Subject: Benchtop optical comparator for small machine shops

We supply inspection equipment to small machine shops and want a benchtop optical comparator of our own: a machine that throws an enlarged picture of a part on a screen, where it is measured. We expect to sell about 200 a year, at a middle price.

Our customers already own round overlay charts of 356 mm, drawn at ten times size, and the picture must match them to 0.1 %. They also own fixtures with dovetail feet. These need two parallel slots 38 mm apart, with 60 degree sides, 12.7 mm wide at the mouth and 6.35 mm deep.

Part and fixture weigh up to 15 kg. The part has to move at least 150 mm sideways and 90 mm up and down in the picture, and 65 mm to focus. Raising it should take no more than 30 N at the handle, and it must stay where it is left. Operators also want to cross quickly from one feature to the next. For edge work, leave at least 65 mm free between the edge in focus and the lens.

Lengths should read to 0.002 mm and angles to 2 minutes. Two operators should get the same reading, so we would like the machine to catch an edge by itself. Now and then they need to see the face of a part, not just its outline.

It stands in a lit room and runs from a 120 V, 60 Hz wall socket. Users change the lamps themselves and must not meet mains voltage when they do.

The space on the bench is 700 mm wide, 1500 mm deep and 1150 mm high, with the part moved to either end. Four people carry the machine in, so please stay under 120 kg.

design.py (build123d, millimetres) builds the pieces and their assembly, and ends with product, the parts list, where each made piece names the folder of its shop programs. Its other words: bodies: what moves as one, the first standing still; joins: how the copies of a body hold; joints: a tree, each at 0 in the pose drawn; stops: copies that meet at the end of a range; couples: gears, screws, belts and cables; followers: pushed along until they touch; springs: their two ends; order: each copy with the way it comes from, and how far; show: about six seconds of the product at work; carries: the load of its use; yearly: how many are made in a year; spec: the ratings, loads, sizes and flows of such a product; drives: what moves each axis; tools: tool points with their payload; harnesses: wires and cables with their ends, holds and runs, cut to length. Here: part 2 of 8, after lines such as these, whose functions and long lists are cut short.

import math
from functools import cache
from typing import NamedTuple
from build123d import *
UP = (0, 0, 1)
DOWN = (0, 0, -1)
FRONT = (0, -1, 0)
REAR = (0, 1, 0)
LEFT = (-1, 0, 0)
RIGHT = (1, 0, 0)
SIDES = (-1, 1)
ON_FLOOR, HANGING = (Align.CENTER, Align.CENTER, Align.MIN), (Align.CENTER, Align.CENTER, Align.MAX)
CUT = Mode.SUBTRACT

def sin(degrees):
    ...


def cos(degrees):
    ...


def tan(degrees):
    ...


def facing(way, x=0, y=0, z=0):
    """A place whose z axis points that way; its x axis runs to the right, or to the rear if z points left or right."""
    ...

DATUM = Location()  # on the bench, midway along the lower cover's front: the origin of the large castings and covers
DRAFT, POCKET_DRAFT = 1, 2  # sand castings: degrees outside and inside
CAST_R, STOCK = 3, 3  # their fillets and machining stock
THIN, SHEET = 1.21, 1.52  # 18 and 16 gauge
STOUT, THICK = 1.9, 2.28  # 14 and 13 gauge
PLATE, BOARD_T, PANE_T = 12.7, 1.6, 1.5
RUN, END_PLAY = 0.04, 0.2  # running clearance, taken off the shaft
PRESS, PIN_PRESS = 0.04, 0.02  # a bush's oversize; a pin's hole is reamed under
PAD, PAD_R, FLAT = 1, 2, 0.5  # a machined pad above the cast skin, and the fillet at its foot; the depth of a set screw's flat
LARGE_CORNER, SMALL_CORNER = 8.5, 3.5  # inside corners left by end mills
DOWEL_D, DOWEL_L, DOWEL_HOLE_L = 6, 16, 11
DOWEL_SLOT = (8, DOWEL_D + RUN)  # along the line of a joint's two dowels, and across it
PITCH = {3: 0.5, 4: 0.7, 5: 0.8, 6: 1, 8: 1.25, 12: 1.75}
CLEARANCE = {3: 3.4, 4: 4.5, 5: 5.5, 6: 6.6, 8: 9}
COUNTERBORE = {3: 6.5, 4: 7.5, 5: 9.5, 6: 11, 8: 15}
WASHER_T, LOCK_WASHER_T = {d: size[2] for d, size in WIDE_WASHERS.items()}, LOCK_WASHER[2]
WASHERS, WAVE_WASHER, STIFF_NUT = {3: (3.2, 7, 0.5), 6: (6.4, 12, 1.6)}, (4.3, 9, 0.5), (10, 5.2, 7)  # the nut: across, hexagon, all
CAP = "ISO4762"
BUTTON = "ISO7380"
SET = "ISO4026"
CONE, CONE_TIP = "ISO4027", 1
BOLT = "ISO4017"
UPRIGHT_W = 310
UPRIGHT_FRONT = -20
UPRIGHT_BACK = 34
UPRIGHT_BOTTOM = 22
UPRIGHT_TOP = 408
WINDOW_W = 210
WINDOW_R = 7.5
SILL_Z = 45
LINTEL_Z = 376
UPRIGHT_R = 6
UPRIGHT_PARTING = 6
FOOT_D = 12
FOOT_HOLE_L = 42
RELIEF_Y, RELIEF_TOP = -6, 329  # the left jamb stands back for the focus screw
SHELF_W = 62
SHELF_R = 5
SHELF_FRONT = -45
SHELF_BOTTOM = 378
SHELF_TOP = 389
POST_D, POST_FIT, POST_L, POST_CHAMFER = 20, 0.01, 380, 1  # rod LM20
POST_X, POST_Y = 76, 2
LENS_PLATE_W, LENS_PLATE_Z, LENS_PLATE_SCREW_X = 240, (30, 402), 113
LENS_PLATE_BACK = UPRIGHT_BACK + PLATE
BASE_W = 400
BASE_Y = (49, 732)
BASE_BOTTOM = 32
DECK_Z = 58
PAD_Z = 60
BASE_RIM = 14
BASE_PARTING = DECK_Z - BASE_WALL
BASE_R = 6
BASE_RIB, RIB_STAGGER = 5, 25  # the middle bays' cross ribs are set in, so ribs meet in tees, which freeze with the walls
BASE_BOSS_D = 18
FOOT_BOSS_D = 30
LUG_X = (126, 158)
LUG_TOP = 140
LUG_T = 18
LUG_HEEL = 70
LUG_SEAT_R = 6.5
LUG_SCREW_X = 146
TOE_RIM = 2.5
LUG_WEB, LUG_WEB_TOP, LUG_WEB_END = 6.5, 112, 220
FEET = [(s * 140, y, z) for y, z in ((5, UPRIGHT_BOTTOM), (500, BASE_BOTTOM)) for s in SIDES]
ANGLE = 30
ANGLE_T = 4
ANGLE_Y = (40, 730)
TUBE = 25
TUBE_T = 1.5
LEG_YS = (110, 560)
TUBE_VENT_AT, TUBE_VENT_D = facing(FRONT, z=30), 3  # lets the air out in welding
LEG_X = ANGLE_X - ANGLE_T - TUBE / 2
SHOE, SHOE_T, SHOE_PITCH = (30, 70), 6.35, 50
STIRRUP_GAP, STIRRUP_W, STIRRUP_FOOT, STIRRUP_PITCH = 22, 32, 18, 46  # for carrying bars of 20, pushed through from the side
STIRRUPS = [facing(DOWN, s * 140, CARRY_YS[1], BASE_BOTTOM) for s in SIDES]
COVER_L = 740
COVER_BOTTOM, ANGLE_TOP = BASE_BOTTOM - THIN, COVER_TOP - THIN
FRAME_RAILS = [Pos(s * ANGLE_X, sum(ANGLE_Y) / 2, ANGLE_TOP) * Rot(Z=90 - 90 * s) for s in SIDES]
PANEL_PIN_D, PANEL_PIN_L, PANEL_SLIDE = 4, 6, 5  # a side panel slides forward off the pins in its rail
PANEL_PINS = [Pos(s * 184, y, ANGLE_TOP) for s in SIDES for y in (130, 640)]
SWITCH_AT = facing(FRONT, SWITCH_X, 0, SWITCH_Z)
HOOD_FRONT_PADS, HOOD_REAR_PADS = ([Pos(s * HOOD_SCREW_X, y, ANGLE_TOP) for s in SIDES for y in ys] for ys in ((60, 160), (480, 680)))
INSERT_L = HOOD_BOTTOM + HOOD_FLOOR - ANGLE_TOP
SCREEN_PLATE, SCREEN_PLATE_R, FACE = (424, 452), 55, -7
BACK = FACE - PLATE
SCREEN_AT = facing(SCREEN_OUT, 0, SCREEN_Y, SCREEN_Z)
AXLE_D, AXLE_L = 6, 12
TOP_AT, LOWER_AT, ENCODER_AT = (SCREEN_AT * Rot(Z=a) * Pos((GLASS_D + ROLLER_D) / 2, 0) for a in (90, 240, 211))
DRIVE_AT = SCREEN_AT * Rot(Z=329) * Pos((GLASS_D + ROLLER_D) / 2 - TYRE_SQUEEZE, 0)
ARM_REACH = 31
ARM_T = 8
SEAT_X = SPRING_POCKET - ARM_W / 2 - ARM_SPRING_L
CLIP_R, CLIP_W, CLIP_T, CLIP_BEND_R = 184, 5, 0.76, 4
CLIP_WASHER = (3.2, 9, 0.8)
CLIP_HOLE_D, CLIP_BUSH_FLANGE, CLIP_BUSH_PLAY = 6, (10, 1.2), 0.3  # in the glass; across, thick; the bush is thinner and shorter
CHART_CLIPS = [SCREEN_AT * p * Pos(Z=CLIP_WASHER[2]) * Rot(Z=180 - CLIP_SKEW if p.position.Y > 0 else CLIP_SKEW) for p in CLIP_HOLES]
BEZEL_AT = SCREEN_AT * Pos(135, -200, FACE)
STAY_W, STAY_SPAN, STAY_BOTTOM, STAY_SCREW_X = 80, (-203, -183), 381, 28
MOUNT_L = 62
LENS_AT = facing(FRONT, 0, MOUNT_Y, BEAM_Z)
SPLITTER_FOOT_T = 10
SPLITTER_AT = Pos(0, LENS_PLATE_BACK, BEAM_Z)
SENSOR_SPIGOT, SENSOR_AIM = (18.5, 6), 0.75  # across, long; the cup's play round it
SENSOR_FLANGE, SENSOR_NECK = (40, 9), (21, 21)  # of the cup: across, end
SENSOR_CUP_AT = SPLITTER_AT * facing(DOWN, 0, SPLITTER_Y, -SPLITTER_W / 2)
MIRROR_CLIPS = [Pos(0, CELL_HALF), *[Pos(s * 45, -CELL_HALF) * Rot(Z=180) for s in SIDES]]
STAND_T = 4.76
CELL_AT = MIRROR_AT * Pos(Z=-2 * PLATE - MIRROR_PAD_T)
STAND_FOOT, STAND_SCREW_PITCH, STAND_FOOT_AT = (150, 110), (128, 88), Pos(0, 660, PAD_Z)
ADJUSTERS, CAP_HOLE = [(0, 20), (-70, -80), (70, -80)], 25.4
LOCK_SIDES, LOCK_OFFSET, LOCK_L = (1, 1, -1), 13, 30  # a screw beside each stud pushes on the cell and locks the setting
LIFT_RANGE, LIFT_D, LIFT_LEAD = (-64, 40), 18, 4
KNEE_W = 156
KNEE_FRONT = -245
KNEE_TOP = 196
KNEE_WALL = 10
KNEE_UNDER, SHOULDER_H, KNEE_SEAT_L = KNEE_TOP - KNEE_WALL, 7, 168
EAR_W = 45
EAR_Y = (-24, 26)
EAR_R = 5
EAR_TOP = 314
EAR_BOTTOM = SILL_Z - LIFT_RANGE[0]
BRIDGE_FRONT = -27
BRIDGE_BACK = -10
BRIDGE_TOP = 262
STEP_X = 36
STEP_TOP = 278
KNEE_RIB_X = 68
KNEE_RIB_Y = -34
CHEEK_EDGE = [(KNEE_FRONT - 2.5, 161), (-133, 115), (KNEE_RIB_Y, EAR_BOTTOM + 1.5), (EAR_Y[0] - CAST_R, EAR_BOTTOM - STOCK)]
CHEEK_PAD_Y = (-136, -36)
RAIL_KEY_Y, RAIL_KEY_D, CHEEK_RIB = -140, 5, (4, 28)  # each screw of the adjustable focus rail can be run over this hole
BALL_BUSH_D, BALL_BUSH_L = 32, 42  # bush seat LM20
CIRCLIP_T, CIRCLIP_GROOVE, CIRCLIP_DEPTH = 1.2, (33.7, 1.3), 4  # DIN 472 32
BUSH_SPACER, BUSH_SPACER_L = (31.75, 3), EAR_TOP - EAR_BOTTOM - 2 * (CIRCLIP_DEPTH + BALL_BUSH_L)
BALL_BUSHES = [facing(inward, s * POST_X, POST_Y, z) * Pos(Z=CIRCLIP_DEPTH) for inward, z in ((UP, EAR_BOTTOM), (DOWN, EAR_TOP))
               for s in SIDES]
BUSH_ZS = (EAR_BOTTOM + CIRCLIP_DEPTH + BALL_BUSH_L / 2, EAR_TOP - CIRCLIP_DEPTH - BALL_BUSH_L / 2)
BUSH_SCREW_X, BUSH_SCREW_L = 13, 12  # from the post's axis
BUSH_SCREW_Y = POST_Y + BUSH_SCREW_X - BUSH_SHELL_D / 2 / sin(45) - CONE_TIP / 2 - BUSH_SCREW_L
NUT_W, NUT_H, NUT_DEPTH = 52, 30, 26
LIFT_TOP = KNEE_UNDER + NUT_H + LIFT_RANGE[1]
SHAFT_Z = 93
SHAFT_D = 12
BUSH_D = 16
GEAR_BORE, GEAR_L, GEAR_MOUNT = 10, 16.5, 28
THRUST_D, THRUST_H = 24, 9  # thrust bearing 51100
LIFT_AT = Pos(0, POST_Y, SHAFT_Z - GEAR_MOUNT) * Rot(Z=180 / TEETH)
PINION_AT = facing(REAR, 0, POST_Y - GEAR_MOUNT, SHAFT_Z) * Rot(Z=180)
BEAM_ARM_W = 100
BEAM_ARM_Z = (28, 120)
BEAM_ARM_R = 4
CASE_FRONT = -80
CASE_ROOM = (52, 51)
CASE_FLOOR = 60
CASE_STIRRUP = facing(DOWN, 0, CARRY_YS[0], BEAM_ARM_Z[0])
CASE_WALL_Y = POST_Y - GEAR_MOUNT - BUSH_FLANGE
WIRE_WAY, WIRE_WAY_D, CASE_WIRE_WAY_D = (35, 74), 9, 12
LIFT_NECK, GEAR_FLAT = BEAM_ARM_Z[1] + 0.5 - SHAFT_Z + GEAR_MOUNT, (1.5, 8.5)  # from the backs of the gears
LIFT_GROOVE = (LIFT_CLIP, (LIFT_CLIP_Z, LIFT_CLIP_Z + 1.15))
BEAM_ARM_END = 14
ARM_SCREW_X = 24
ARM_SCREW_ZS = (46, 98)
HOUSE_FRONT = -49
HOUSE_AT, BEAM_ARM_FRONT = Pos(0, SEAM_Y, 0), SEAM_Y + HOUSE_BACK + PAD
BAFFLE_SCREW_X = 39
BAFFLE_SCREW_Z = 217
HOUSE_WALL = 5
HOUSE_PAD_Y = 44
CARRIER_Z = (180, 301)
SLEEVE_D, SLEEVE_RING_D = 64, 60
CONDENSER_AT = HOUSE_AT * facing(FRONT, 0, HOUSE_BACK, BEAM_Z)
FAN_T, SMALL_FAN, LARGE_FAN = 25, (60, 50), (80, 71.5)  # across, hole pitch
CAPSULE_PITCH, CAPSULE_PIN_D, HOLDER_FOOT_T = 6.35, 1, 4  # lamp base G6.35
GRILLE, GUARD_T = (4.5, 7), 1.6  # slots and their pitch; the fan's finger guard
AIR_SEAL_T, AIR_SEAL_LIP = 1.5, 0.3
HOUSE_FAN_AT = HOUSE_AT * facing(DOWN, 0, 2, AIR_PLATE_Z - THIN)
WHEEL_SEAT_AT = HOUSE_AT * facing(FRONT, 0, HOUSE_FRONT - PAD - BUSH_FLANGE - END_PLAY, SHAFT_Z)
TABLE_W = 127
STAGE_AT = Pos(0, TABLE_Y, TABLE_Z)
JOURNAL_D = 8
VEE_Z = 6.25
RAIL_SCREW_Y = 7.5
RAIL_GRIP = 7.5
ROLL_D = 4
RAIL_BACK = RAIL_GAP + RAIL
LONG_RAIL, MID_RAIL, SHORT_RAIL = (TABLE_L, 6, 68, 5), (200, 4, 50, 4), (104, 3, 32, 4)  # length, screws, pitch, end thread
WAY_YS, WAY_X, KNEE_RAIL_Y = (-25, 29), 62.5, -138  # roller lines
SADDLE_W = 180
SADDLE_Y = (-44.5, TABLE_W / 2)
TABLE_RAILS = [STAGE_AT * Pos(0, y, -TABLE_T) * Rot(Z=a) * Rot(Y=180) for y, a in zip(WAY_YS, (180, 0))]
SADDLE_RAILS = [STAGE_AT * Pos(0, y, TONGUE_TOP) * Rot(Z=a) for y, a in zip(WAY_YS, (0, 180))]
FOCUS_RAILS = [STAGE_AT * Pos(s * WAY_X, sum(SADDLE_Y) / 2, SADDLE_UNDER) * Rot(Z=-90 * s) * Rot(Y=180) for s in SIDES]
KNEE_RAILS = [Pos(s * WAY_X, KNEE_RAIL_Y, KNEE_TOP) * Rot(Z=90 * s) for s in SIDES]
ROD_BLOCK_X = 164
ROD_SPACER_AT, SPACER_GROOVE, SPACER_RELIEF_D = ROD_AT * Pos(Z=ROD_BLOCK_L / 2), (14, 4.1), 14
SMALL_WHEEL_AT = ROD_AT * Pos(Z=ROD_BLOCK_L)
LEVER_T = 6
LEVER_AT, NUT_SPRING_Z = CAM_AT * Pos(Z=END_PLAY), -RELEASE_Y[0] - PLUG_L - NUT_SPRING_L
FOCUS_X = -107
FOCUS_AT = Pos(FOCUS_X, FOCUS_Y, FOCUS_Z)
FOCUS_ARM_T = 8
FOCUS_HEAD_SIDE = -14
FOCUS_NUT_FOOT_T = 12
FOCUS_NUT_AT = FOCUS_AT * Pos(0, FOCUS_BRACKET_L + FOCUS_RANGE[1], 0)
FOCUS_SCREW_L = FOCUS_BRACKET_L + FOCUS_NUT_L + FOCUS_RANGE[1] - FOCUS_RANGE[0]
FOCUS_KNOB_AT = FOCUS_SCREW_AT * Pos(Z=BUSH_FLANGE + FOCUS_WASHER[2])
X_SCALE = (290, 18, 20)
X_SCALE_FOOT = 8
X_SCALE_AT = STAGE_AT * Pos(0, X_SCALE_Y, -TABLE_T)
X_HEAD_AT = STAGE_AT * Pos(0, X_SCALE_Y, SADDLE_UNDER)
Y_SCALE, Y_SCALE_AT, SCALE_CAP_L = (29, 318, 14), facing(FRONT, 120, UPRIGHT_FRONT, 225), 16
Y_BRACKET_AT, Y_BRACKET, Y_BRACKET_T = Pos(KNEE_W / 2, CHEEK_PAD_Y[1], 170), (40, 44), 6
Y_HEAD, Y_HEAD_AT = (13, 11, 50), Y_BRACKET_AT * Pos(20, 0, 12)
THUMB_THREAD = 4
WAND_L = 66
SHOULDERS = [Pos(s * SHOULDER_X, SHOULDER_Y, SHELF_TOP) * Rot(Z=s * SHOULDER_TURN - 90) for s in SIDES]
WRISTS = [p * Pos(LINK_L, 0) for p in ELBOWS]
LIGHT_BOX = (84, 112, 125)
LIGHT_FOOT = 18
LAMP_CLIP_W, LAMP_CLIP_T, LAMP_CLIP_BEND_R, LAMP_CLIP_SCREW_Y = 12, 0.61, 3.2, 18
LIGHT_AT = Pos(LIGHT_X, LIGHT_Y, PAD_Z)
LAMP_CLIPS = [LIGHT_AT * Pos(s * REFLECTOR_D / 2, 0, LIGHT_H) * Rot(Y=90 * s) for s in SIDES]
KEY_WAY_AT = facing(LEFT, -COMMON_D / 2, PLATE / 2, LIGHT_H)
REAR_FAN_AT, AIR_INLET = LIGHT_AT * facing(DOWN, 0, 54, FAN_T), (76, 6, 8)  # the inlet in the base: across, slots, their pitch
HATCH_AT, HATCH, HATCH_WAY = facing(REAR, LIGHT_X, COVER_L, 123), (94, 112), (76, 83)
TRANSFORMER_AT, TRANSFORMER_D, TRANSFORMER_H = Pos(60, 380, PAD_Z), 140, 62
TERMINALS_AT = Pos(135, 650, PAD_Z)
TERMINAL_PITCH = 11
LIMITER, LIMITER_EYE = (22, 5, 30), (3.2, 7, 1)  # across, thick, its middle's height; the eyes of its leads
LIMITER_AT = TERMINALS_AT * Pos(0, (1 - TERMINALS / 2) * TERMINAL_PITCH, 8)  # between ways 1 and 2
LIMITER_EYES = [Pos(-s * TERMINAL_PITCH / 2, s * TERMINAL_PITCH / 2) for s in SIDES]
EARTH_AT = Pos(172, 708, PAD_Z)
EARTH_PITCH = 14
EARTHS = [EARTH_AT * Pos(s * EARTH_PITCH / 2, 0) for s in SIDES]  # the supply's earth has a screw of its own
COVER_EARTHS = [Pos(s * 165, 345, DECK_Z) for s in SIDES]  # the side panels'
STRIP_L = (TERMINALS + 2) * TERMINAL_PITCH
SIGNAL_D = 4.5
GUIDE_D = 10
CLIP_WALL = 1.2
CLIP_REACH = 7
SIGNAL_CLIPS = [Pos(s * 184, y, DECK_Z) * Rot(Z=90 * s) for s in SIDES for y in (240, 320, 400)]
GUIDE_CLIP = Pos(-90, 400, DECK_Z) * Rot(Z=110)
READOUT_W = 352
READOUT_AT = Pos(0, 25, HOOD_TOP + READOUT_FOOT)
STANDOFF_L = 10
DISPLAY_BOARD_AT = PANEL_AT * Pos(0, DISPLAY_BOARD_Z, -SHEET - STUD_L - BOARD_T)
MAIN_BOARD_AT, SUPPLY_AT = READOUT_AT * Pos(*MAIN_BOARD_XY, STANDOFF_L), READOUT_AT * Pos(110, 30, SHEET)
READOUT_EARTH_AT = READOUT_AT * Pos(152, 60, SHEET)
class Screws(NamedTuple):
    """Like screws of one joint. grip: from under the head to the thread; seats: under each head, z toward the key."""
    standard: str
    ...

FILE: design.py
def along_rails(rails, size):
    count, pitch = size[1:3]
    return [p * Pos((i - (count - 1) / 2) * pitch, RAIL_SCREW_Y, RAIL_GRIP) for p in rails for i in range(count)]


def rail_ends(rails, size, stand_off=0):
    length, *_, end_thread = size
    return [p * facing((s, 0, 0), s * (length / 2 + stand_off), end_thread + ROLL_D / 2, VEE_Z) for p in rails for s in SIDES]


def on_flat(d, length, shaft_d, hubs, z):
    """Set screws that come along each hub's y axis onto its shaft's flat."""
    return Screws(SET, d, length, 0, [p * facing(REAR, 0, shaft_d / 2 - FLAT + length, z) for p in hubs])


def square(x, y, z=0):
    return [Pos(s * x / 2, k * y / 2, z) for s in SIDES for k in SIDES]


KNEE_FIXTURE = [Pos(0, KNEE_RAIL_Y, KNEE_UNDER) * p for p in square(50, 180)]  # holes that hold the knee on the mill
SHOES = [Pos(s * LEG_X, y, PAD_Z) for s in SIDES for y in LEG_YS]
STANDOFFS = [MAIN_BOARD_AT * Pos(x, s * 45, -STANDOFF_L) for x in (-75, 0, 75) for s in SIDES]
# Set screws on flats, stop and shoulder screws, studs, handles, the encoder and the nuts of elbows and baffle take threadlocker
SCREWS = {
    "Base screw": Screws(CAP, 8, 35, LUG_T, [facing(REAR, s * LUG_SCREW_X, UPRIGHT_BACK + LUG_T, z) for s in SIDES for z in (80, 128)]),
    "Frame screw": Screws(CAP, 6, 20, SHOE_T, [p * Pos(0, s * SHOE_PITCH / 2, SHOE_T) for p in SHOES for s in SIDES]),
    **{name: Screws(CAP, 5, 12, THICK, [p * Pos(0, s * STIRRUP_PITCH / 2, THICK) for p in stirrups for s in SIDES])
       for name, stirrups in (("Stirrup screw", STIRRUPS), ("Case stirrup screw", [CASE_STIRRUP]))},
    "Gear case screw": Screws(CAP, 6, 30, 16, [facing(DOWN, s * 39, y, SILL_Z - 16) for s in SIDES for y in (-9, 23)]),
    "Gear set screw": on_flat(4, 6, GEAR_BORE, [LIFT_AT, PINION_AT], 5),
    "Grease plug": Screws(SET, 8, 8, 0, [Pos(0, POST_Y - GEAR_MOUNT + 5, BEAM_ARM_Z[1])]),
    "Lift stop screw": Screws(BUTTON, 6, 12, WASHER_T[6], [Pos(0, POST_Y, LIFT_TOP + WASHER_T[6])]),
    "Lift nut screw": Screws(CAP, 6, 35, NUT_DEPTH, [facing(REAR, s * 18, BRIDGE_BACK + NUT_DEPTH, KNEE_UNDER + 19) for s in SIDES]),
    "Post set screw": Screws(SET, 5, 12, 0, [facing(FRONT, s * POST_X, UPRIGHT_FRONT, 398) for s in SIDES]),
    "Bush preload screw": Screws(CONE, 5, BUSH_SCREW_L, 0,
                                 [facing(FRONT, s * (POST_X + BUSH_SCREW_X), BUSH_SCREW_Y, z) for z in BUSH_ZS for s in SIDES]),
    "Arm screw": Screws(BOLT, 8, 30, BEAM_ARM_END,
                        [facing(FRONT, s * ARM_SCREW_X, CASE_FRONT - BEAM_ARM_END, z) for s in SIDES for z in ARM_SCREW_ZS]),
    "Lamp house screw": Screws(BOLT, 8, 30, BEAM_ARM_END,
                               [facing(REAR, s * ARM_SCREW_X, BEAM_ARM_FRONT + BEAM_ARM_END, z) for s in SIDES for z in ARM_SCREW_ZS]),
    "Handwheel set screw": on_flat(5, 8, SHAFT_D, [WHEEL_SEAT_AT], 8),
    "Table rail screw": Screws(CAP, 4, 16, RAIL_GRIP, along_rails(TABLE_RAILS, LONG_RAIL)),
    "Saddle rail screw": Screws(CAP, 4, 16, RAIL_GRIP, along_rails(SADDLE_RAILS, MID_RAIL)),
    "Focus rail screw": Screws(CAP, 4, 16, RAIL_GRIP, along_rails(FOCUS_RAILS, SHORT_RAIL)),
    "Knee rail screw": Screws(CAP, 4, 16, RAIL_GRIP, along_rails(KNEE_RAILS, MID_RAIL)),
    "Table cage stop": Screws(BUTTON, 4, 8, WASHER_T[4], rail_ends(SADDLE_RAILS, MID_RAIL, WASHER_T[4])),
    "Focus cage stop": Screws(BUTTON, 4, 8, WASHER_T[4], rail_ends(FOCUS_RAILS, SHORT_RAIL, WASHER_T[4])),
    "Table preload screw": Screws(SET, 4, 25, 0,
                                  [TABLE_RAILS[1] * facing(REAR, x, RAIL_BACK + 25, VEE_Z) for x in (-136, -68, 0, 68, 136)]),
    "Focus preload screw": Screws(SET, 4, 20, 0, [FOCUS_RAILS[1] * facing(REAR, x, RAIL_BACK + 20, VEE_Z) for x in (-32, 0, 32)]),
    "Skirt screw": Screws(BUTTON, 5, 12, THICK + WASHER_T[5], rail_ends(TABLE_RAILS, LONG_RAIL, THICK + WASHER_T[5])),
    "Rod block screw": Screws(CAP, 5, 35, 23, [STAGE_AT * facing(FRONT, ROD_BLOCK_X + x, -TABLE_W / 2 - 23, -20) for x in (7, 19)]),
    "Spacer set screw": Screws(SET, 4, 6, 0, [ROD_SPACER_AT * facing(FRONT, y=-SPACER_GROOVE[0] / 2 - 6)]),
    "Table wheel set screw": on_flat(4, 6, JOURNAL_D, [SMALL_WHEEL_AT], 8),
    "Release block screw": Screws(CAP, 4, 35, 25, [STAGE_AT * facing(FRONT, x, SADDLE_Y[0] - 25, -62) for x in (-68, -56)]),
    "Lever set screw": on_flat(3, 5, AXLE_D, [LEVER_AT], LEVER_T / 2),
    "Focus bracket screw": Screws(CAP, 5, 16, FOCUS_ARM_T,
                                  [STAGE_AT * facing(LEFT, -SADDLE_W / 2 - FOCUS_ARM_T, y, -60) for y in (-37, -22)]),
    "Focus oil plug": Screws(SET, 4, 6, 0, [FOCUS_AT * facing(LEFT, FOCUS_HEAD_SIDE, 13)]),
    "Focus nut screw": Screws(CAP, 5, 20, FOCUS_NUT_FOOT_T,
                              [FOCUS_NUT_AT * facing(LEFT, -FOCUS_X - KNEE_W / 2 - FOCUS_NUT_FOOT_T, y, -26) for y in (6.5, 19.5)]),
    "Focus stop screw": Screws(BUTTON, 5, 10, WASHER_T[5], [FOCUS_AT * facing(REAR, 0, FOCUS_SCREW_L + WASHER_T[5], 0)]),
    "Focus knob set screw": on_flat(4, 8, JOURNAL_D, [FOCUS_KNOB_AT], 4),
    "Table scale screw": Screws(CAP, 4, 16, X_SCALE_FOOT,
                                [X_SCALE_AT * facing(DOWN, s * (X_SCALE[0] - SCALE_CAP_L) / 2, 0, -X_SCALE_FOOT) for s in SIDES]),
    "Table head screw": Screws(CAP, 3, 12, 6, [X_HEAD_AT * facing(DOWN, s * 22, 0, -6) for s in SIDES]),
    "Table head bracket screw": Screws(CAP, 4, 12, 5, [X_HEAD_AT * facing(DOWN, s * 25, 19, -5) for s in SIDES]),
    "Lift scale screw": Screws(BUTTON, 4, 20, 11, [Y_SCALE_AT * Pos(0, s * (Y_SCALE[1] - SCALE_CAP_L) / 2, 11) for s in SIDES]),
    "Lift head screw": Screws(CAP, 3, 12, Y_BRACKET_T, [Y_HEAD_AT * facing(FRONT, 0, -Y_BRACKET_T, z) for z in (-16, 4)]),
    "Lift head bracket screw": Screws(CAP, 4, 12, Y_BRACKET_T, [Y_BRACKET_AT * facing(RIGHT, Y_BRACKET_T, -28, s * 12) for s in SIDES]),
    "Condenser set screw": Screws(SET, 4, 10, 0, [CONDENSER_AT * facing(RIGHT, (SLEEVE_D - RUN) / 2 + 10, 0, 13)]),
    "Lamp carrier screw": Screws(BUTTON, 4, 10, STOUT, [HOUSE_AT * facing(FRONT, 0, HOUSE_PAD_Y - STOUT, z) for z in (212, 280)]),
    "Lamp holder screw": Screws(CAP, 3, 8, HOLDER_FOOT_T + STOUT,
                                [HOUSE_AT * Pos(s * 13, 0, CARRIER_Z[1] + HOLDER_FOOT_T) for s in SIDES]),
    "Lamp fan screw": Screws(BUTTON, 4, 35, GUARD_T + FAN_T + THIN + AIR_SEAL_T + STOUT,
                             [HOUSE_FAN_AT * p for p in square(SMALL_FAN[1], SMALL_FAN[1], FAN_T + GUARD_T)]),
    "Baffle screw": Screws(BUTTON, 3, 10, HOUSE_WALL + SHEET,
                           [HOUSE_AT * facing(FRONT, s * BAFFLE_SCREW_X, HOUSE_FRONT, BAFFLE_SCREW_Z) for s in SIDES]),
    "Lens plate screw": Screws(CAP, 5, 25, PLATE, [facing(REAR, s * x, LENS_PLATE_BACK, z) for s in SIDES
                                                   for x, zs in ((LENS_PLATE_SCREW_X, (70, 230, 390)), (39, (105,))) for z in zs]),
    "Drive cover screw": Screws(BUTTON, 4, 8, THIN, [facing(REAR, s * 22, LENS_PLATE_BACK + THIN, z) for s in SIDES for z in (120, 225)]),
    "Lens mount screw": Screws(CAP, 4, 16, 6, [LENS_AT * Rot(Z=a) * facing(DOWN, 29, 0, -MOUNT_L - 6) for a in (90, 210, 330)]),
    "Splitter screw": Screws(CAP, 4, 16, SPLITTER_FOOT_T, [SPLITTER_AT * facing(REAR, s * 36, SPLITTER_FOOT_T, -22) for s in SIDES]),
    "Sensor tube screw": Screws(CAP, 3, 16, SENSOR_FLANGE[1] + WASHERS[3][2],
                                [SENSOR_CUP_AT * Pos(s * 15, 0, SENSOR_FLANGE[1] + WASHERS[3][2]) for s in SIDES]),
    "Sensor aiming screw": Screws(SET, 3, 10, 0, [SENSOR_CUP_AT * Rot(Z=a) * facing(RIGHT, SENSOR_SPIGOT[0] / 2 + 10, 0, 3.5)
                                                  for a in (30, 150, 270)]),
    "Ferrule set screw": Screws(SET, 3, 5, 0, [p * facing(DOWN, 0, 0, -WAND_L) for p in WRISTS]),
    "Mirror stand screw": Screws(CAP, 6, 16, STAND_T, [STAND_FOOT_AT * p for p in square(*STAND_SCREW_PITCH, STAND_T)]),
    "Mirror lock screw": Screws(SET, 5, LOCK_L, 0, [CELL_AT * facing(DOWN, x + s * LOCK_OFFSET, y, -LOCK_L)
                                                    for (x, y), s in zip(ADJUSTERS, LOCK_SIDES)]),
    "Mirror clip screw": Screws(BUTTON, 4, 10, SHEET, [CELL_AT * p * facing(REAR, 0, SHEET, PLATE / 2) for p in MIRROR_CLIPS]),
    "Illuminator screw": Screws(BUTTON, 4, 10, SHEET,
                                [LIGHT_AT * Pos(0, LIGHT_BOX[1] / 2) * p for p in square(LIGHT_BOX[0] + 19, 68, SHEET)]),
    "Fibre block screw": Screws(BUTTON, 4, 10, SHEET, [LIGHT_AT * Pos(s * 26, PLATE / 2, LIGHT_BOX[2]) for s in SIDES]),
    "Common ferrule set screw": Screws(SET, 4, 8, 0, [LIGHT_AT * KEY_WAY_AT * Pos(Z=8)]),
    "Lamp clip screw": Screws(BUTTON, 3, 6, LAMP_CLIP_T, [p * Pos(0, LAMP_CLIP_SCREW_Y, LAMP_CLIP_T) for p in LAMP_CLIPS]),
    "Transformer screw": Screws(CAP, 8, 80, TRANSFORMER_H, [TRANSFORMER_AT * Pos(Z=TRANSFORMER_H)]),
    "Terminal strip screw": Screws(CAP, 4, 16, 8, [TERMINALS_AT * Pos(0, s * (STRIP_L - TERMINAL_PITCH) / 2, 8) for s in SIDES]),
    "Limiter screw": Screws(BUTTON, 3, 6, LIMITER_EYE[2], [LIMITER_AT * p * Pos(Z=LIMITER_EYE[2]) for p in LIMITER_EYES]),
    "Earth screw": Screws(CAP, 4, 8, LOCK_WASHER_T, [p * Pos(Z=LOCK_WASHER_T) for p in EARTHS]),
    "Cover earth screw": Screws(CAP, 4, 6, LOCK_WASHER_T, [p * Pos(Z=LOCK_WASHER_T) for p in COVER_EARTHS]),
    "Cable clip screw": Screws(BUTTON, 4, 6, CLIP_WALL,
                               [p * Pos(0, d / 2 + CLIP_REACH, CLIP_WALL)
                                for clips, d in ((SIGNAL_CLIPS, SIGNAL_D), ([GUIDE_CLIP], GUIDE_D)) for p in clips]),
    "Side panel screw": Screws(BUTTON, 4, 10, THIN,
                               [facing(DOWN, s * (BASE_W - BASE_RIM) / 2, y, COVER_BOTTOM) for s in SIDES for y in (70, 380, 700)]),
    "Rear panel screw": Screws(BUTTON, 4, 6, 2 * THIN, [facing(REAR, s * 192, COVER_L, z) for s in SIDES for z in (75, 200, 325)]),
    "Hatch screw": Screws(BUTTON, 4, 6, SHEET + THIN, [HATCH_AT * Pos(0, s * 49, SHEET) for s in SIDES]),
    "Rear fan screw": Screws(BUTTON, 4, 35, FAN_T, [REAR_FAN_AT * p * facing(DOWN) for p in square(LARGE_FAN[1], LARGE_FAN[1])]),
    "Switch plate screw": Screws(BUTTON, 3, 6, SHEET + THIN, [SWITCH_AT * Pos(0, s * 66, SHEET) for s in SIDES]),
    "Housing front screw": Screws(CAP, 5, 20, INSERT_L + THICK, [p * Pos(Z=INSERT_L + THICK) for p in HOOD_FRONT_PADS]),
    "Housing rear screw": Screws(CAP, 5, 16, ANGLE_T, [p * facing(DOWN, z=-ANGLE_T) for p in HOOD_REAR_PADS]),
    "Stay head screw": Screws(CAP, 4, 8, THICK, [SCREEN_AT * facing(DOWN, s * STAY_SCREW_X, -191, BACK - THICK) for s in SIDES]),
    "Stay foot screw": Screws(CAP, 5, 12, THICK, [facing(REAR, s * STAY_SCREW_X, LENS_PLATE_BACK + THICK, 392) for s in SIDES]),
    "Strut screw": Screws(BUTTON, 4, 8, THICK, [SCREEN_AT * facing(DOWN, s * 186, y, BACK - THICK) for s in SIDES for y in (-35, 95)]),
    "Spring seat screw": Screws(CAP, 3, 16, ARM_T, [p * facing(DOWN, SEAT_X - 2, 2 * ARM_REACH + s * 9, BACK - ARM_T)
                                                    for p in (TOP_AT, ENCODER_AT) for s in SIDES]),
    "Chart clip screw": Screws(BUTTON, 3, 6, CLIP_T + CLIP_WASHER[2] + CLIP_BUSH_PLAY, [p * Pos(Z=CLIP_T) for p in CHART_CLIPS]),
    "Blanking screw": Screws(BUTTON, 5, 6, 0, [ENCODER_AT * Pos(0, ARM_REACH, FACE)]),
    "Index screw": Screws(CAP, 3, 16, 9, [SCREEN_AT * facing(DOWN, 205, s * 12, FACE - 9) for s in SIDES]),
    "Encoder wheel set screw": on_flat(3, 6, AXLE_D, [ENCODER_AT], 3.2),
    "Screen knob set screw": on_flat(4, 8, AXLE_D, [DRIVE_AT], 7),
    "Angle board screw": Screws(CAP, 3, 8, BOARD_T, [BEZEL_AT * facing(DOWN, s * 25, -10, -PLATE - BOARD_T) for s in SIDES]),
    "Display board screw": Screws(CAP, 3, 8, BOARD_T,
                                  [DISPLAY_BOARD_AT * facing(DOWN, *p)
                                   for p in ((-158, -17), (-158, 58), (-12, -17), (-12, 58), (55, 14), (142, -56), (142, 58))]),
    "Main board screw": Screws(CAP, 3, 8, BOARD_T, [p * Pos(Z=STANDOFF_L + BOARD_T) for p in STANDOFFS]),
    "Supply screw": Screws(BUTTON, 3, 6, SHEET, [SUPPLY_AT * facing(DOWN, 0, s * 27.5, -SHEET) for s in SIDES]),
    "Readout earth screw": Screws(BUTTON, 4, 10, SHEET + LOCK_WASHER_T, [READOUT_EARTH_AT * facing(DOWN, z=-SHEET)]),
    "Readout cover screw": Screws(BUTTON, 3, 6, 2 * SHEET, [READOUT_AT * facing((s, 0, 0), s * READOUT_W / 2, k * y, z) for s in SIDES
                                                            for k in SIDES for y, z in ((131, 136), (102, 10))]),
}
BASE_SCREWS = ("Frame screw", "Mirror stand screw", "Transformer screw", "Stirrup screw", "Illuminator screw", "Rear fan screw",
               "Terminal strip screw", "Earth screw", "Cover earth screw", "Cable clip screw")
# The middle of each dowel; z points away from the piece that it is pressed into
DOWELS = {
    "Base dowel": [facing(FRONT, s * LUG_SCREW_X, UPRIGHT_BACK, 104) for s in SIDES],
    "Lens plate dowel": [facing(REAR, s * LENS_PLATE_SCREW_X, UPRIGHT_BACK, 310) for s in SIDES],
    "Arm dowel": [facing(FRONT, s * ARM_SCREW_X, CASE_FRONT, ARM_SCREW_ZS[0] + 15) for s in SIDES],
    "Lamp house dowel": [facing(REAR, s * ARM_SCREW_X, BEAM_ARM_FRONT, ARM_SCREW_ZS[1] - 15) for s in SIDES],
}


def seats(name):
    return SCREWS[name].seats


def lock_nut_seats(name, wall):
    """Where set screws come out of a wall that their tips are flush with."""
    return [p * Pos(Z=wall - SCREWS[name].length) for p in seats(name)]


def nut_seats(name):
    """Where the screws come out of their grip, z away from the heads."""
    return [p * facing(DOWN, z=-SCREWS[name].grip) for p in seats(name)]


# ---------------------------------------------------------------- features
def within(datum, places):
    return [datum.inverse() * p for p in places]


def span(size):
    return -size / 2, size / 2


def block(xs, ys, zs, mode=Mode.ADD):
    with Locations((sum(xs) / 2, sum(ys) / 2, sum(zs) / 2)):
        Box(abs(xs[1] - xs[0]), abs(ys[1] - ys[0]), abs(zs[1] - zs[0]), mode=mode)


def rod(places, d, zs, mode=Mode.ADD):
    with Locations(*[p * Pos(Z=sum(zs) / 2) for p in places]):
        Cylinder(d / 2, abs(zs[1] - zs[0]), mode=mode)


def bore(places, d, zs):
    rod(places, d, zs, CUT)


def clearance_holes(name, datum=DATUM, sunk=0, d=None):
    s = SCREWS[name]
    bore(within(datum, s.seats), d or CLEARANCE[s.d], (-s.grip, 0))
    if sunk:
        bore(within(datum, s.seats), COUNTERBORE[s.d], (0, sunk))


def tapped_depth(name):
    """Past the screws' tips there is room for the tap's lead, its chips and the drill's point."""
    s = SCREWS[name]
    return math.ceil(s.length - s.grip + 4.7 * PITCH[s.d])


def tapped_holes(name, datum=DATUM, further=0, mode=CUT):
    rod(within(datum, nut_seats(name)), SCREWS[name].d, (0, tapped_depth(name) + further), mode)


def set_screw_holes(name, datum=DATUM, above=4, only=slice(None)):
    s = SCREWS[name]
    bore(within(datum, s.seats[only]), s.d, (-s.length - 1, above))


def dowel_holes(name, datum=DATUM):
    """In the piece that the dowels are pressed into."""
    bore(within(datum, DOWELS[name]), DOWEL_D - PIN_PRESS, (-DOWEL_HOLE_L, 0))


def dowel_hole_and_slot(name, datum=DATUM):
    """In the piece that slides onto the dowels: the hole locates it, and the slot only keeps it from turning."""
    hole, slot = within(datum, DOWELS[name])
    bore([hole], DOWEL_D, (0, DOWEL_HOLE_L))
    with BuildSketch(Plane(slot)) as plan:
        SlotOverall(*DOWEL_SLOT)
    extrude(plan.sketch, DOWEL_HOLE_L, mode=CUT)


def outline(plane, points, radius=0):
    """A polygon with rounded corners; a third number on a point is that corner's own radius."""
    with BuildSketch(plane) as sketch:
        with BuildLine():
            Polyline(*[p[:2] for p in points], close=True)
        make_face()
        for u, v, *own in points if radius else ():
            fillet(sketch.vertices().sort_by_distance((u, v, 0))[0], own[0] if own else radius)
    return sketch.sketch


def rounded(places, size, radius):
    with BuildSketch(*[Plane(p) for p in places]) as sketch:
        RectangleRounded(*size, radius)
    return sketch.sketch


def slab(places, size, radius, zs, mode=Mode.ADD):
    extrude(rounded([p * Pos(Z=zs[0]) for p in places], size, radius), zs[1] - zs[0], mode=mode)


def drafted(places, size, radius, height, mode=Mode.ADD):
    """A boss or pocket of a casting, which narrows along each place's z axis."""
    extrude(rounded(places, size, radius), height, taper=POCKET_DRAFT if mode == CUT else DRAFT, mode=mode)


def drafted_plan(points, zs, radius=0):
    """An outline in x and y of a casting, which narrows from the first height to the second."""
    plan = outline(Plane.XY.offset(zs[0]), points, radius).face()
    way = UP if zs[1] > zs[0] else DOWN
    extrude(plan if plan.normal_at().dot(Vector(way)) > 0 else -plan, abs(zs[1] - zs[0]), way, taper=DRAFT)


def hollow_edges(part):
    """The sharp inside corners."""
    sides = {}
    for face in part.faces():
        for edge in face.edges():
            sides.setdefault(edge, []).append(face.normal_at(edge @ 0.5))
    return ShapeList(edge for edge, normals in sides.items() if normals[0].cross(edge % 0.5).dot(normals[-1]) > sin(20))


def prism_x(points, xs, radius=0, mode=Mode.ADD):
    """An outline in y and z, run along x."""
    extrude(outline(Plane.YZ.offset(min(xs)), points, radius), abs(xs[1] - xs[0]), dir=RIGHT, mode=mode)


def prism_y(points, ys, radius=0, mode=Mode.ADD):
    """An outline in x and z, run along y."""
    extrude(outline(Plane.XZ.offset(-min(ys)), points, radius), abs(ys[1] - ys[0]), dir=REAR, mode=mode)


def prism_z(points, zs, radius=0, mode=Mode.ADD):
    """An outline in x and y, run along z."""
    extrude(outline(Plane.XY.offset(min(zs)), points, radius), abs(zs[1] - zs[0]), dir=UP, mode=mode)


def web(x, thickness, points):
    """A cast rib with an outline in y and z; it is thickest at the first point's height and drafted away from there."""
    root = points[0][1]
    tip = max((z for _, z in points), key=lambda z: abs(z - root))
    with BuildPart(mode=Mode.PRIVATE) as rib:
        prism_x(points, (x - thickness, x + thickness))
        prism_y([(x + u, z) for u, z in both_sides([(thickness / 2, root), (thickness / 2 - abs(tip - root) * tan(DRAFT), tip)])],
                span(2 * COVER_L), mode=Mode.INTERSECT)
    return rib.part


def both_sides(points):
    return [*points, *[(-u, *rest) for u, *rest in reversed(points)]]


def turn(points, mode=Mode.ADD):
    """An outline of radius and z, revolved about z."""
    revolve(outline(Plane.XZ, points), Axis.Z, mode=mode)


def hexagon(across_flats, zs, mode=Mode.ADD):
    r = across_flats / 2 / cos(30)
    prism_z([(r * cos(a), r * sin(a)) for a in range(0, 360, 60)], zs, mode=mode)


def shaft_flat(d, zs, place=DATUM):
    """A flat on the y side of a shaft, for a set screw."""
    with Locations(place):
        block(span(d), (d / 2 - FLAT, d), zs, CUT)


def flutes(d, count, cutter, depth, zs):
    bore(PolarLocations(d / 2 + cutter / 2 - depth, count).locations, cutter, zs)


def grille(place, d, width, pitch, zs):
    """Slots that fill a circle."""
    count = round(d / pitch)
    for x in (pitch * (k - (count - 1) / 2) for k in range(count)):
        slab([place * Pos(x, 0)], (width, 2 * round(math.sqrt(d * d / 4 - x * x))), width / 2 - 0.1, zs, CUT)


def leaf_spring(bow, width, t, radius):
    """Strip over a line in y and z."""
    with BuildPart() as leaf:
        with BuildSketch(Plane.YZ):
            with BuildLine():
                FilletPolyline(*bow, radius=radius)
                offset(amount=t, side=Side.LEFT, kind=Kind.INTERSECTION)
            make_face()
        extrude(amount=width / 2, both=True)
    return leaf.part

def flange(start, end, out, up, t, leg, angle=90, radius=None):
    """A bend and its straight leg on a sheet's edge. start, end: the edge, on the face that becomes the inside."""
    r, edge = radius or t, Vector(end) - Vector(start)
    inner, outer = ([Vector(q * sin(a), r - q * cos(a)) for a in (0, angle / 2, angle)] for q in (r, r + t))
    reach = Vector(cos(angle), sin(angle)) * leg
    with BuildSketch(Plane(start, x_dir=out, z_dir=Vector(out).cross(Vector(up)))) as section:
        with BuildLine():
            ThreePointArc(*inner)
            Polyline(inner[2], inner[2] + reach, outer[2] + reach, outer[2])
            ThreePointArc(*outer)
            Line(inner[0], outer[0])
        make_face()
    extrude(section.sketch, edge.length, dir=edge.normalized())


# ---------------------------------------------------------------- base, upright and frame
@cache
def base_casting():
    """Ribbed tray behind the upright, parted under its deck; a webbed lug stands on each of its two toes"""
    (front, rear), (inner, outer), bottom, beyond = BASE_Y, LUG_X, BASE_BOTTOM - STOCK, LUG_WEB_END + 20
    lug_front, lug_back, pad_h = UPRIGHT_BACK - STOCK - 0.5, UPRIGHT_BACK + LUG_T + 1.5 * STOCK, PAD_Z + STOCK - DECK_Z
    toe = [(inner - TOE_RIM, front), (inner - TOE_RIM, lug_front - TOE_RIM), (outer + TOE_RIM, lug_front - TOE_RIM),
           (outer + TOE_RIM, front)]
    lug = [(inner, lug_front), (outer, lug_front), (outer, lug_back), (inner + LUG_WEB, lug_back), (inner + LUG_WEB, LUG_WEB_END),
           (inner, LUG_WEB_END)]
    bay = [(v - 2 * BASE_RIM + BASE_RIB) / 3 for v in (BASE_W, rear - front)]
    pads = [(SHOES, (SHOE[0] - 4, SHOE[1])),
            ([STAND_FOOT_AT * Pos(x, 0) for x in span(STAND_SCREW_PITCH[0])], (22, STAND_FOOT[1])),
            ([TERMINALS_AT], (26, STRIP_L + 4)),
            ([EARTH_AT], (EARTH_PITCH + 16, 20)),
            ([LIGHT_AT * Pos(0, LIGHT_BOX[1] / 2 - CAST_R)], (LIGHT_BOX[0] + 2 * LIGHT_FOOT - 4, LIGHT_BOX[1])),
            ([TRANSFORMER_AT], (TRANSFORMER_D - 26,) * 2)]
    with BuildSketch(Plane.XY.offset(bottom)) as bays:
        with Locations((0, (front + rear) / 2)):
            with GridLocations(2 * bay[0], bay[1], 2, 3):
                Rectangle(*[v - BASE_RIB for v in bay])
            Rectangle(bay[0] - BASE_RIB, 3 * bay[1] - BASE_RIB)
            with GridLocations(0, bay[1] - 2 * RIB_STAGGER, 1, 2):
                Rectangle(bay[0], BASE_RIB, mode=CUT)
        with Locations(*[(p.position.X, p.position.Y) for name in BASE_SCREWS[:4] for p in seats(name)]):
            Circle(BASE_BOSS_D / 2, mode=CUT)
        with Locations(*[(x, y) for x, y, _ in FEET[2:]]):
            Circle(FOOT_BOSS_D / 2, mode=CUT)
        offset(amount=-BASE_R)
        offset(amount=BASE_R)
    with BuildPart() as lugs:
        drafted_plan(lug, (DECK_Z, LUG_TOP), CAST_R)
        prism_x([(lug_back - 4, 2 * LUG_TOP), (lug_back - 1.5, LUG_WEB_TOP), (beyond, DECK_Z), (beyond, 2 * LUG_TOP)],
                span(BASE_W), BASE_R, CUT)
        mirror(about=Plane.YZ)
    with BuildPart() as casting:
        for level in (DECK_Z, bottom):
            drafted_plan(both_sides([*toe, (BASE_W / 2, front), (BASE_W / 2, rear)]), (BASE_PARTING, level), BASE_R)
        extrude(bays.sketch, BASE_PARTING - bottom, UP, taper=POCKET_DRAFT, mode=CUT)
        add(lugs.part)
        for places, pad in pads:
            drafted([Pos(Z=DECK_Z - PAD_Z) * p for p in places], pad, 5, pad_h)
        fillet(hollow_edges(casting.part).group_by(Axis.Z)[0], CAST_R)
        fillet(hollow_edges(casting.part), PAD_R)
    return casting.part


def make_base():
    with BuildPart() as machined:
        block(span(BASE_W), (0, COVER_L), (0, BASE_BOTTOM))
        block(span(BASE_W), (0, UPRIGHT_BACK), (0, LUG_TOP))
        block(span(BASE_W), (LUG_WEB_END + BASE_R, COVER_L), (PAD_Z, LUG_TOP))
        slab(SHOES, (SHOE[0] + 4, SHOE[1] + 4), 1, (0, STOCK))
        slab([Pos(s * (LUG_X[0] + LUG_WEB + 20.5), UPRIGHT_BACK + LUG_T + 10) for s in SIDES], (40, 20), LUG_SEAT_R, (LUG_HEEL, LUG_TOP))
    with BuildPart() as tapped:
        rod([Pos(x, y) for x, y, _ in FEET[2:]], FOOT_D, (BASE_BOTTOM, DECK_Z))
        for name in ("Side panel screw", *BASE_SCREWS):
            tapped_holes(name, mode=Mode.ADD)
    with BuildPart() as base:
        add(base_casting())
        add([machined.part, tapped.part], mode=CUT)
        grille(REAR_FAN_AT, *AIR_INLET, (FAN_T, FAN_T + PAD_Z - BASE_PARTING))
        clearance_holes("Base screw")
        dowel_holes("Base dowel")
    return base.part


def make_lifting_stirrup():
    """Keeps a carrying bar under the base's rim or the gear case, which take the weight"""
    t, gap, xs = THICK, STIRRUP_GAP, span(STIRRUP_W)
    with BuildPart() as stirrup:
        block(xs, span(gap - 2 * t), (gap, gap + t))
        for s in SIDES:
            flange(*[(x, s * (gap / 2 - t), gap) for x in xs], (0, s, 0), DOWN, t, gap - 3 * t)
            flange(*[(x, s * (gap / 2 + t), 2 * t) for x in xs], DOWN, (0, s, 0), t, STIRRUP_FOOT - 2 * t)
        clearance_holes("Stirrup screw", STIRRUPS[0])
    return stirrup.part


@cache
def upright_casting():
    """Parted at the floor of the pockets in its back."""
    bottom, front, behind = UPRIGHT_BOTTOM - STOCK, UPRIGHT_FRONT - STOCK, UPRIGHT_BACK + STOCK - UPRIGHT_PARTING
    with BuildPart() as casting:
        for side, depth in ((FRONT, UPRIGHT_PARTING - front), (REAR, behind)):
            drafted([facing(side, 0, UPRIGHT_PARTING, (bottom + UPRIGHT_TOP) / 2)], (UPRIGHT_W + 1, UPRIGHT_TOP - bottom),
                    UPRIGHT_R + 1, depth)
            drafted([facing(side, 0, UPRIGHT_PARTING, (SILL_Z + LINTEL_Z) / 2) * facing(DOWN, z=behind)],
                    (WINDOW_W - 2 * STOCK, LINTEL_Z - SILL_Z - 2 * STOCK), WINDOW_R, behind, CUT)
        fillet(casting.faces().sort_by(Axis.Y)[0].outer_wire().edges(), UPRIGHT_R)
        prism_x([(front - 5, SILL_Z + 1), (RELIEF_Y, SILL_Z + 2), (RELIEF_Y, RELIEF_TOP - 1), (front - 5, RELIEF_TOP)],
                (-UPRIGHT_W, -90), CAST_R, CUT)
        drafted([facing(FRONT, s * 135, UPRIGHT_BACK + STOCK, 275) for s in SIDES], (24, 230), 8, behind, CUT)
        # cast wide for the vise
        drafted([facing(FRONT, 0, front, (SHELF_BOTTOM + SHELF_TOP) / 2)], (2 * SHELF_W, SHELF_TOP - SHELF_BOTTOM + 4), CAST_R,
                front - SHELF_FRONT + STOCK)
        fillet([e for e in hollow_edges(casting.part) if (e @ 0.5).Z > 2 * SILL_Z], CAST_R)
    return casting.part


def make_upright():
    with BuildPart() as machined:
        block(span(2 * UPRIGHT_W), (UPRIGHT_FRONT, UPRIGHT_BACK), (UPRIGHT_BOTTOM, UPRIGHT_TOP + 1))
        block(span(SHELF_W), (SHELF_FRONT, UPRIGHT_FRONT), (SHELF_BOTTOM, SHELF_TOP))
        fillet(machined.edges().filter_by(Axis.Z).group_by(Axis.Y)[0], SHELF_R)
    with BuildPart() as upright:
        add(upright_casting())
        add(machined.part, mode=Mode.INTERSECT)
        slab([facing(REAR, 0, 0, (SILL_Z + LINTEL_Z) / 2)], (WINDOW_W, LINTEL_Z - SILL_Z), WINDOW_R, (UPRIGHT_FRONT, UPRIGHT_BACK), CUT)
        bore([Pos(s * POST_X, POST_Y, UPRIGHT_TOP) for s in SIDES], POST_D, (-POST_L, 0))
        bore([Pos(*p) for p in FEET[:2]], FOOT_D, (0, FOOT_HOLE_L))
        bore(SHOULDERS, THUMB_THREAD, (SHELF_BOTTOM - SHELF_TOP, 0))
        clearance_holes("Gear case screw", sunk=8)
        set_screw_holes("Post set screw")
        dowel_hole_and_slot("Base dowel")
        dowel_holes("Lens plate dowel")
        for name in ("Base screw", "Lens plate screw", "Lift scale screw"):
            tapped_holes(name)
    return upright.part


def make_frame_rail():
    """Angle 30 x 30 x 4 under the housing's edge; its holes lie alike from either end"""
    length = ANGLE_Y[1] - ANGLE_Y[0]
    with BuildPart() as rail:
        prism_y([(0, 0), (-ANGLE, 0), (-ANGLE, -ANGLE_T), (-ANGLE_T, -ANGLE_T), (-ANGLE_T, -ANGLE), (0, -ANGLE)], span(length))
        for place in FRAME_RAILS:
            tapped_holes("Housing front screw", place)
            clearance_holes("Housing rear screw", place)
        bore(within(FRAME_RAILS[0], PANEL_PINS[:2]), PANEL_PIN_D - PIN_PRESS, (-ANGLE_T, 0))
    return rail.part


def square_tube(length):
    with BuildPart() as tube:
        slab([DATUM], (TUBE, TUBE), 2 * TUBE_T, (0, length))
        slab([DATUM], (TUBE - 2 * TUBE_T, TUBE - 2 * TUBE_T), TUBE_T, (0, length), CUT)
        bore([TUBE_VENT_AT], TUBE_VENT_D, (0, TUBE))
    return tube.part


def make_frame_leg():
    return square_tube(ANGLE_TOP - ANGLE_T - PAD_Z - SHOE_T)


def make_frame_tie():
    return square_tube(2 * LEG_X - TUBE)


def make_frame_shoe():
    with BuildPart() as shoe:
        slab([DATUM], SHOE, 3, (0, SHOE_T))
        clearance_holes("Frame screw", SHOES[0])
    return shoe.part


# ---------------------------------------------------------------- lift
def make_guide_post():
    with BuildPart() as post:
        Cylinder((POST_D - POST_FIT) / 2, POST_L, align=ON_FLOOR)
        chamfer(post.edges().filter_by(GeomType.CIRCLE), POST_CHAMFER)
    return post.part


@cache
def knee_casting():
    """Parted under its deck: two ears on the posts, a ribbed bridge between them, and two cheeks that straddle the arm."""
    skin, pad, inside = KNEE_W / 2 - PAD_R, KNEE_W / 2 + 1.5 * STOCK, KNEE_W / 2 - PAD_R - KNEE_WALL
    front, back, deck, top = KNEE_FRONT - STOCK, BRIDGE_BACK - PAD_R, KNEE_TOP - PAD_R, EAR_TOP + STOCK
    (ear_in, ear_out), beyond, lean = (POST_X + x for x in span(EAR_W)), front - 2 * CAST_R, (top - KNEE_UNDER) * tan(DRAFT) + 0.1
    ear = [(ear_out, EAR_Y[0], EAR_R), (ear_out, EAR_Y[1], EAR_R), (ear_in, EAR_Y[1], EAR_R), (ear_in, EAR_Y[0], EAR_R)]
    flank = [(skin, beyond), (skin, CHEEK_PAD_Y[0]), (pad, CHEEK_PAD_Y[0])]
    rib = [(KNEE_RIB_X, BRIDGE_FRONT), (KNEE_RIB_X, KNEE_RIB_Y), (KNEE_W / 2, KNEE_RIB_Y), (KNEE_W / 2, EAR_Y[0])]
    nut_pad = outline(Plane(facing(REAR, 0, back, KNEE_UNDER) * Rot(X=DRAFT)),
                      both_sides([(NUT_W / 2 + 3, NUT_H), (NUT_W / 2 + 1, -NUT_H - 1)]), CAST_R)
    swell = [(inside - u, RAIL_KEY_Y + v) for v, u in both_sides([(CHEEK_RIB[1] / 2, 0), (CHEEK_RIB[1] / 4, CHEEK_RIB[0])])]
    with BuildPart() as cheeks:
        drafted_plan([*flank, (pad, EAR_Y[0]), *ear, (inside, EAR_Y[0]), *swell, (inside, beyond)], (KNEE_UNDER, EAR_BOTTOM - STOCK),
                     CAST_R)
        mirror(about=Plane.YZ)
        block(span(skin + inside), (front - 1, back - 1), (KNEE_UNDER, deck))
        fillet([e for e in hollow_edges(cheeks.part) if abs((e @ 0.5).X) < inside + 1 and front < (e @ 0.5).Y < back - 2], CAST_R)
    with BuildPart() as gap:
        drafted_plan(both_sides([(KNEE_W, front), (KNEE_W, EAR_Y[0] + lean), (ear_in + lean, EAR_Y[0] + lean), (ear_in + lean, KNEE_W)]),
                     (top, STEP_TOP), EAR_R)
        fillet(gap.edges().group_by(Axis.Z)[0], PAD_R)
    with BuildPart() as casting:
        drafted_plan(both_sides([*rib, *ear[:3], (ear_in, back)]), (KNEE_UNDER, top), CAST_R)
        add(gap.part, mode=CUT)
        prism_y(both_sides([(STEP_X - 8, BRIDGE_TOP), (STEP_X + 8, 2 * STEP_TOP - BRIDGE_TOP)]), (front, 0), CAST_R, CUT)
        drafted_plan(both_sides([*flank, (pad, back - 1)]), (KNEE_UNDER, deck), CAST_R)
        drafted([Pos(s * (WAY_X - 8), KNEE_RAIL_Y, deck) for s in SIDES], (22, KNEE_SEAT_L), CAST_R, PAD_R + SHOULDER_H)
        extrude(nut_pad, PAD_R + STOCK, both=True)
        split(bisect_by=Plane.XY.offset(KNEE_UNDER))
        fillet(hollow_edges(casting.part), PAD_R)
        add(cheeks.part)
        prism_x([(2 * front, 0), (2 * front, EAR_TOP), (KNEE_FRONT, EAR_TOP), (front, KNEE_UNDER), *CHEEK_EDGE], span(2 * KNEE_W), mode=CUT)
    return casting.part


def make_knee():
    posts, seat_ys = [Pos(s * POST_X, POST_Y) for s in SIDES], [KNEE_RAIL_Y + y for y in span(MID_RAIL[0])]
    with BuildPart() as knee:
        add(knee_casting())
        block(span(2 * KNEE_W), (KNEE_FRONT, EAR_Y[1] + 1), (EAR_BOTTOM, EAR_TOP), Mode.INTERSECT)
        block(span(1.5 * NUT_W), (BRIDGE_BACK, 0), (KNEE_UNDER, BRIDGE_TOP), CUT)
        for s in SIDES:
            block((s * (WAY_X - RAIL_BACK), s * KNEE_W / 2), seat_ys, (KNEE_TOP, BRIDGE_TOP), CUT)
        slab([Pos(s * KNEE_W, CHEEK_PAD_Y[1] + LARGE_CORNER - KNEE_W / 2) for s in SIDES], (KNEE_W, KNEE_W), LARGE_CORNER,
             (0, KNEE_TOP), CUT)
        bore(posts, BALL_BUSH_D, (EAR_BOTTOM, EAR_TOP))
        bore(BALL_BUSHES, CIRCLIP_GROOVE[0], (-CIRCLIP_GROOVE[1], 0))
        bore(KNEE_FIXTURE, CLEARANCE[5], (0, KNEE_WALL))
        bore([Pos(WAY_X + RAIL_SCREW_Y, RAIL_KEY_Y)], RAIL_KEY_D, (EAR_BOTTOM, KNEE_TOP))
        bore(seats("Bush preload screw"), 5, (-tapped_depth("Bush preload screw") - 2, BUSH_SCREW_Y - EAR_Y[0]))
        for name in ("Knee rail screw", "Lift nut screw", "Focus nut screw", "Lift head bracket screw"):
            tapped_holes(name, further=5)
    return knee.part


def make_bush_spacer():
    """Keeps the two ball bushes of an ear apart"""
    with BuildPart() as spacer:
        Cylinder(BUSH_SPACER[0] / 2, BUSH_SPACER_L, align=ON_FLOOR)
        Hole(BUSH_SPACER[0] / 2 - BUSH_SPACER[1])
    return spacer.part


def make_gear_case():
    bottom, top = BEAM_ARM_Z
    with BuildPart() as case:
        prism_x([(CASE_FRONT, bottom), (UPRIGHT_FRONT, bottom), (UPRIGHT_FRONT, SILL_Z), (UPRIGHT_BACK, SILL_Z), (UPRIGHT_BACK, top),
                 (CASE_FRONT, top)], span(BEAM_ARM_W))
        fillet(case.edges().filter_by(Axis.Y).group_by(Axis.Z)[-1], BEAM_ARM_R)
        slab([facing(REAR, z=CASE_FLOOR + CASE_ROOM[1] / 2)], CASE_ROOM, LARGE_CORNER, (CASE_WALL_Y, UPRIGHT_BACK), CUT)
        bore([facing(REAR, z=SHAFT_Z)], BUSH_D, (CASE_FRONT, CASE_WALL_Y))
        bore([Pos(0, POST_Y)], BUSH_D, (SHAFT_Z, top))
        bore([Pos(0, POST_Y)], THRUST_D, (SILL_Z, SHAFT_Z))
        tapped_holes("Grease plug")  # also lets the key reach the gear's set screw
        dowel_holes("Arm dowel")
        bore([facing(REAR, WIRE_WAY[0], 0, WIRE_WAY[1])], CASE_WIRE_WAY_D, (CASE_FRONT, UPRIGHT_BACK))
        for name in ("Gear case screw", "Arm screw", "Lens plate screw", "Case stirrup screw"):
            tapped_holes(name)
    return case.part


def make_foot_bush():
    """Stands on the sill under the thrust bearing and guides the lift screw's end"""
    with BuildPart() as bush:
        Cylinder((THRUST_D + PRESS) / 2, SHAFT_Z - GEAR_MOUNT - THRUST_H - SILL_Z, align=ON_FLOOR)
        Hole(GEAR_BORE / 2)
        chamfer(bush.edges().filter_by(GeomType.CIRCLE), 0.5)
    return bush.part


def make_lift_screw():
    """Tr18 x 4, from the back of its gear"""
    zero = SHAFT_Z - GEAR_MOUNT
    foot, neck, top = SILL_Z + 1 - zero, LIFT_NECK, LIFT_TOP - zero
    pin, journal, thread = (GEAR_BORE - RUN) / 2, (SHAFT_D - RUN) / 2, LIFT_D / 2
    root, (low, high) = LIFT_GROOVE[0] / 2, LIFT_GROOVE[1]
    with BuildPart() as screw:
        turn([(0, foot), (pin - 0.5, foot), (pin, foot + 0.5), (pin, GEAR_L), (journal, GEAR_L), (journal, neck), (thread - 2.5, neck),
              (thread, neck + 2.5), (thread, top - 2.5), (thread - 2.5, top), (0, top)])
        turn([(root, low), (thread, low), (thread, high), (root, high)], CUT)
        shaft_flat(GEAR_BORE, GEAR_FLAT)
        tapped_holes("Lift stop screw", LIFT_AT)
    return screw.part
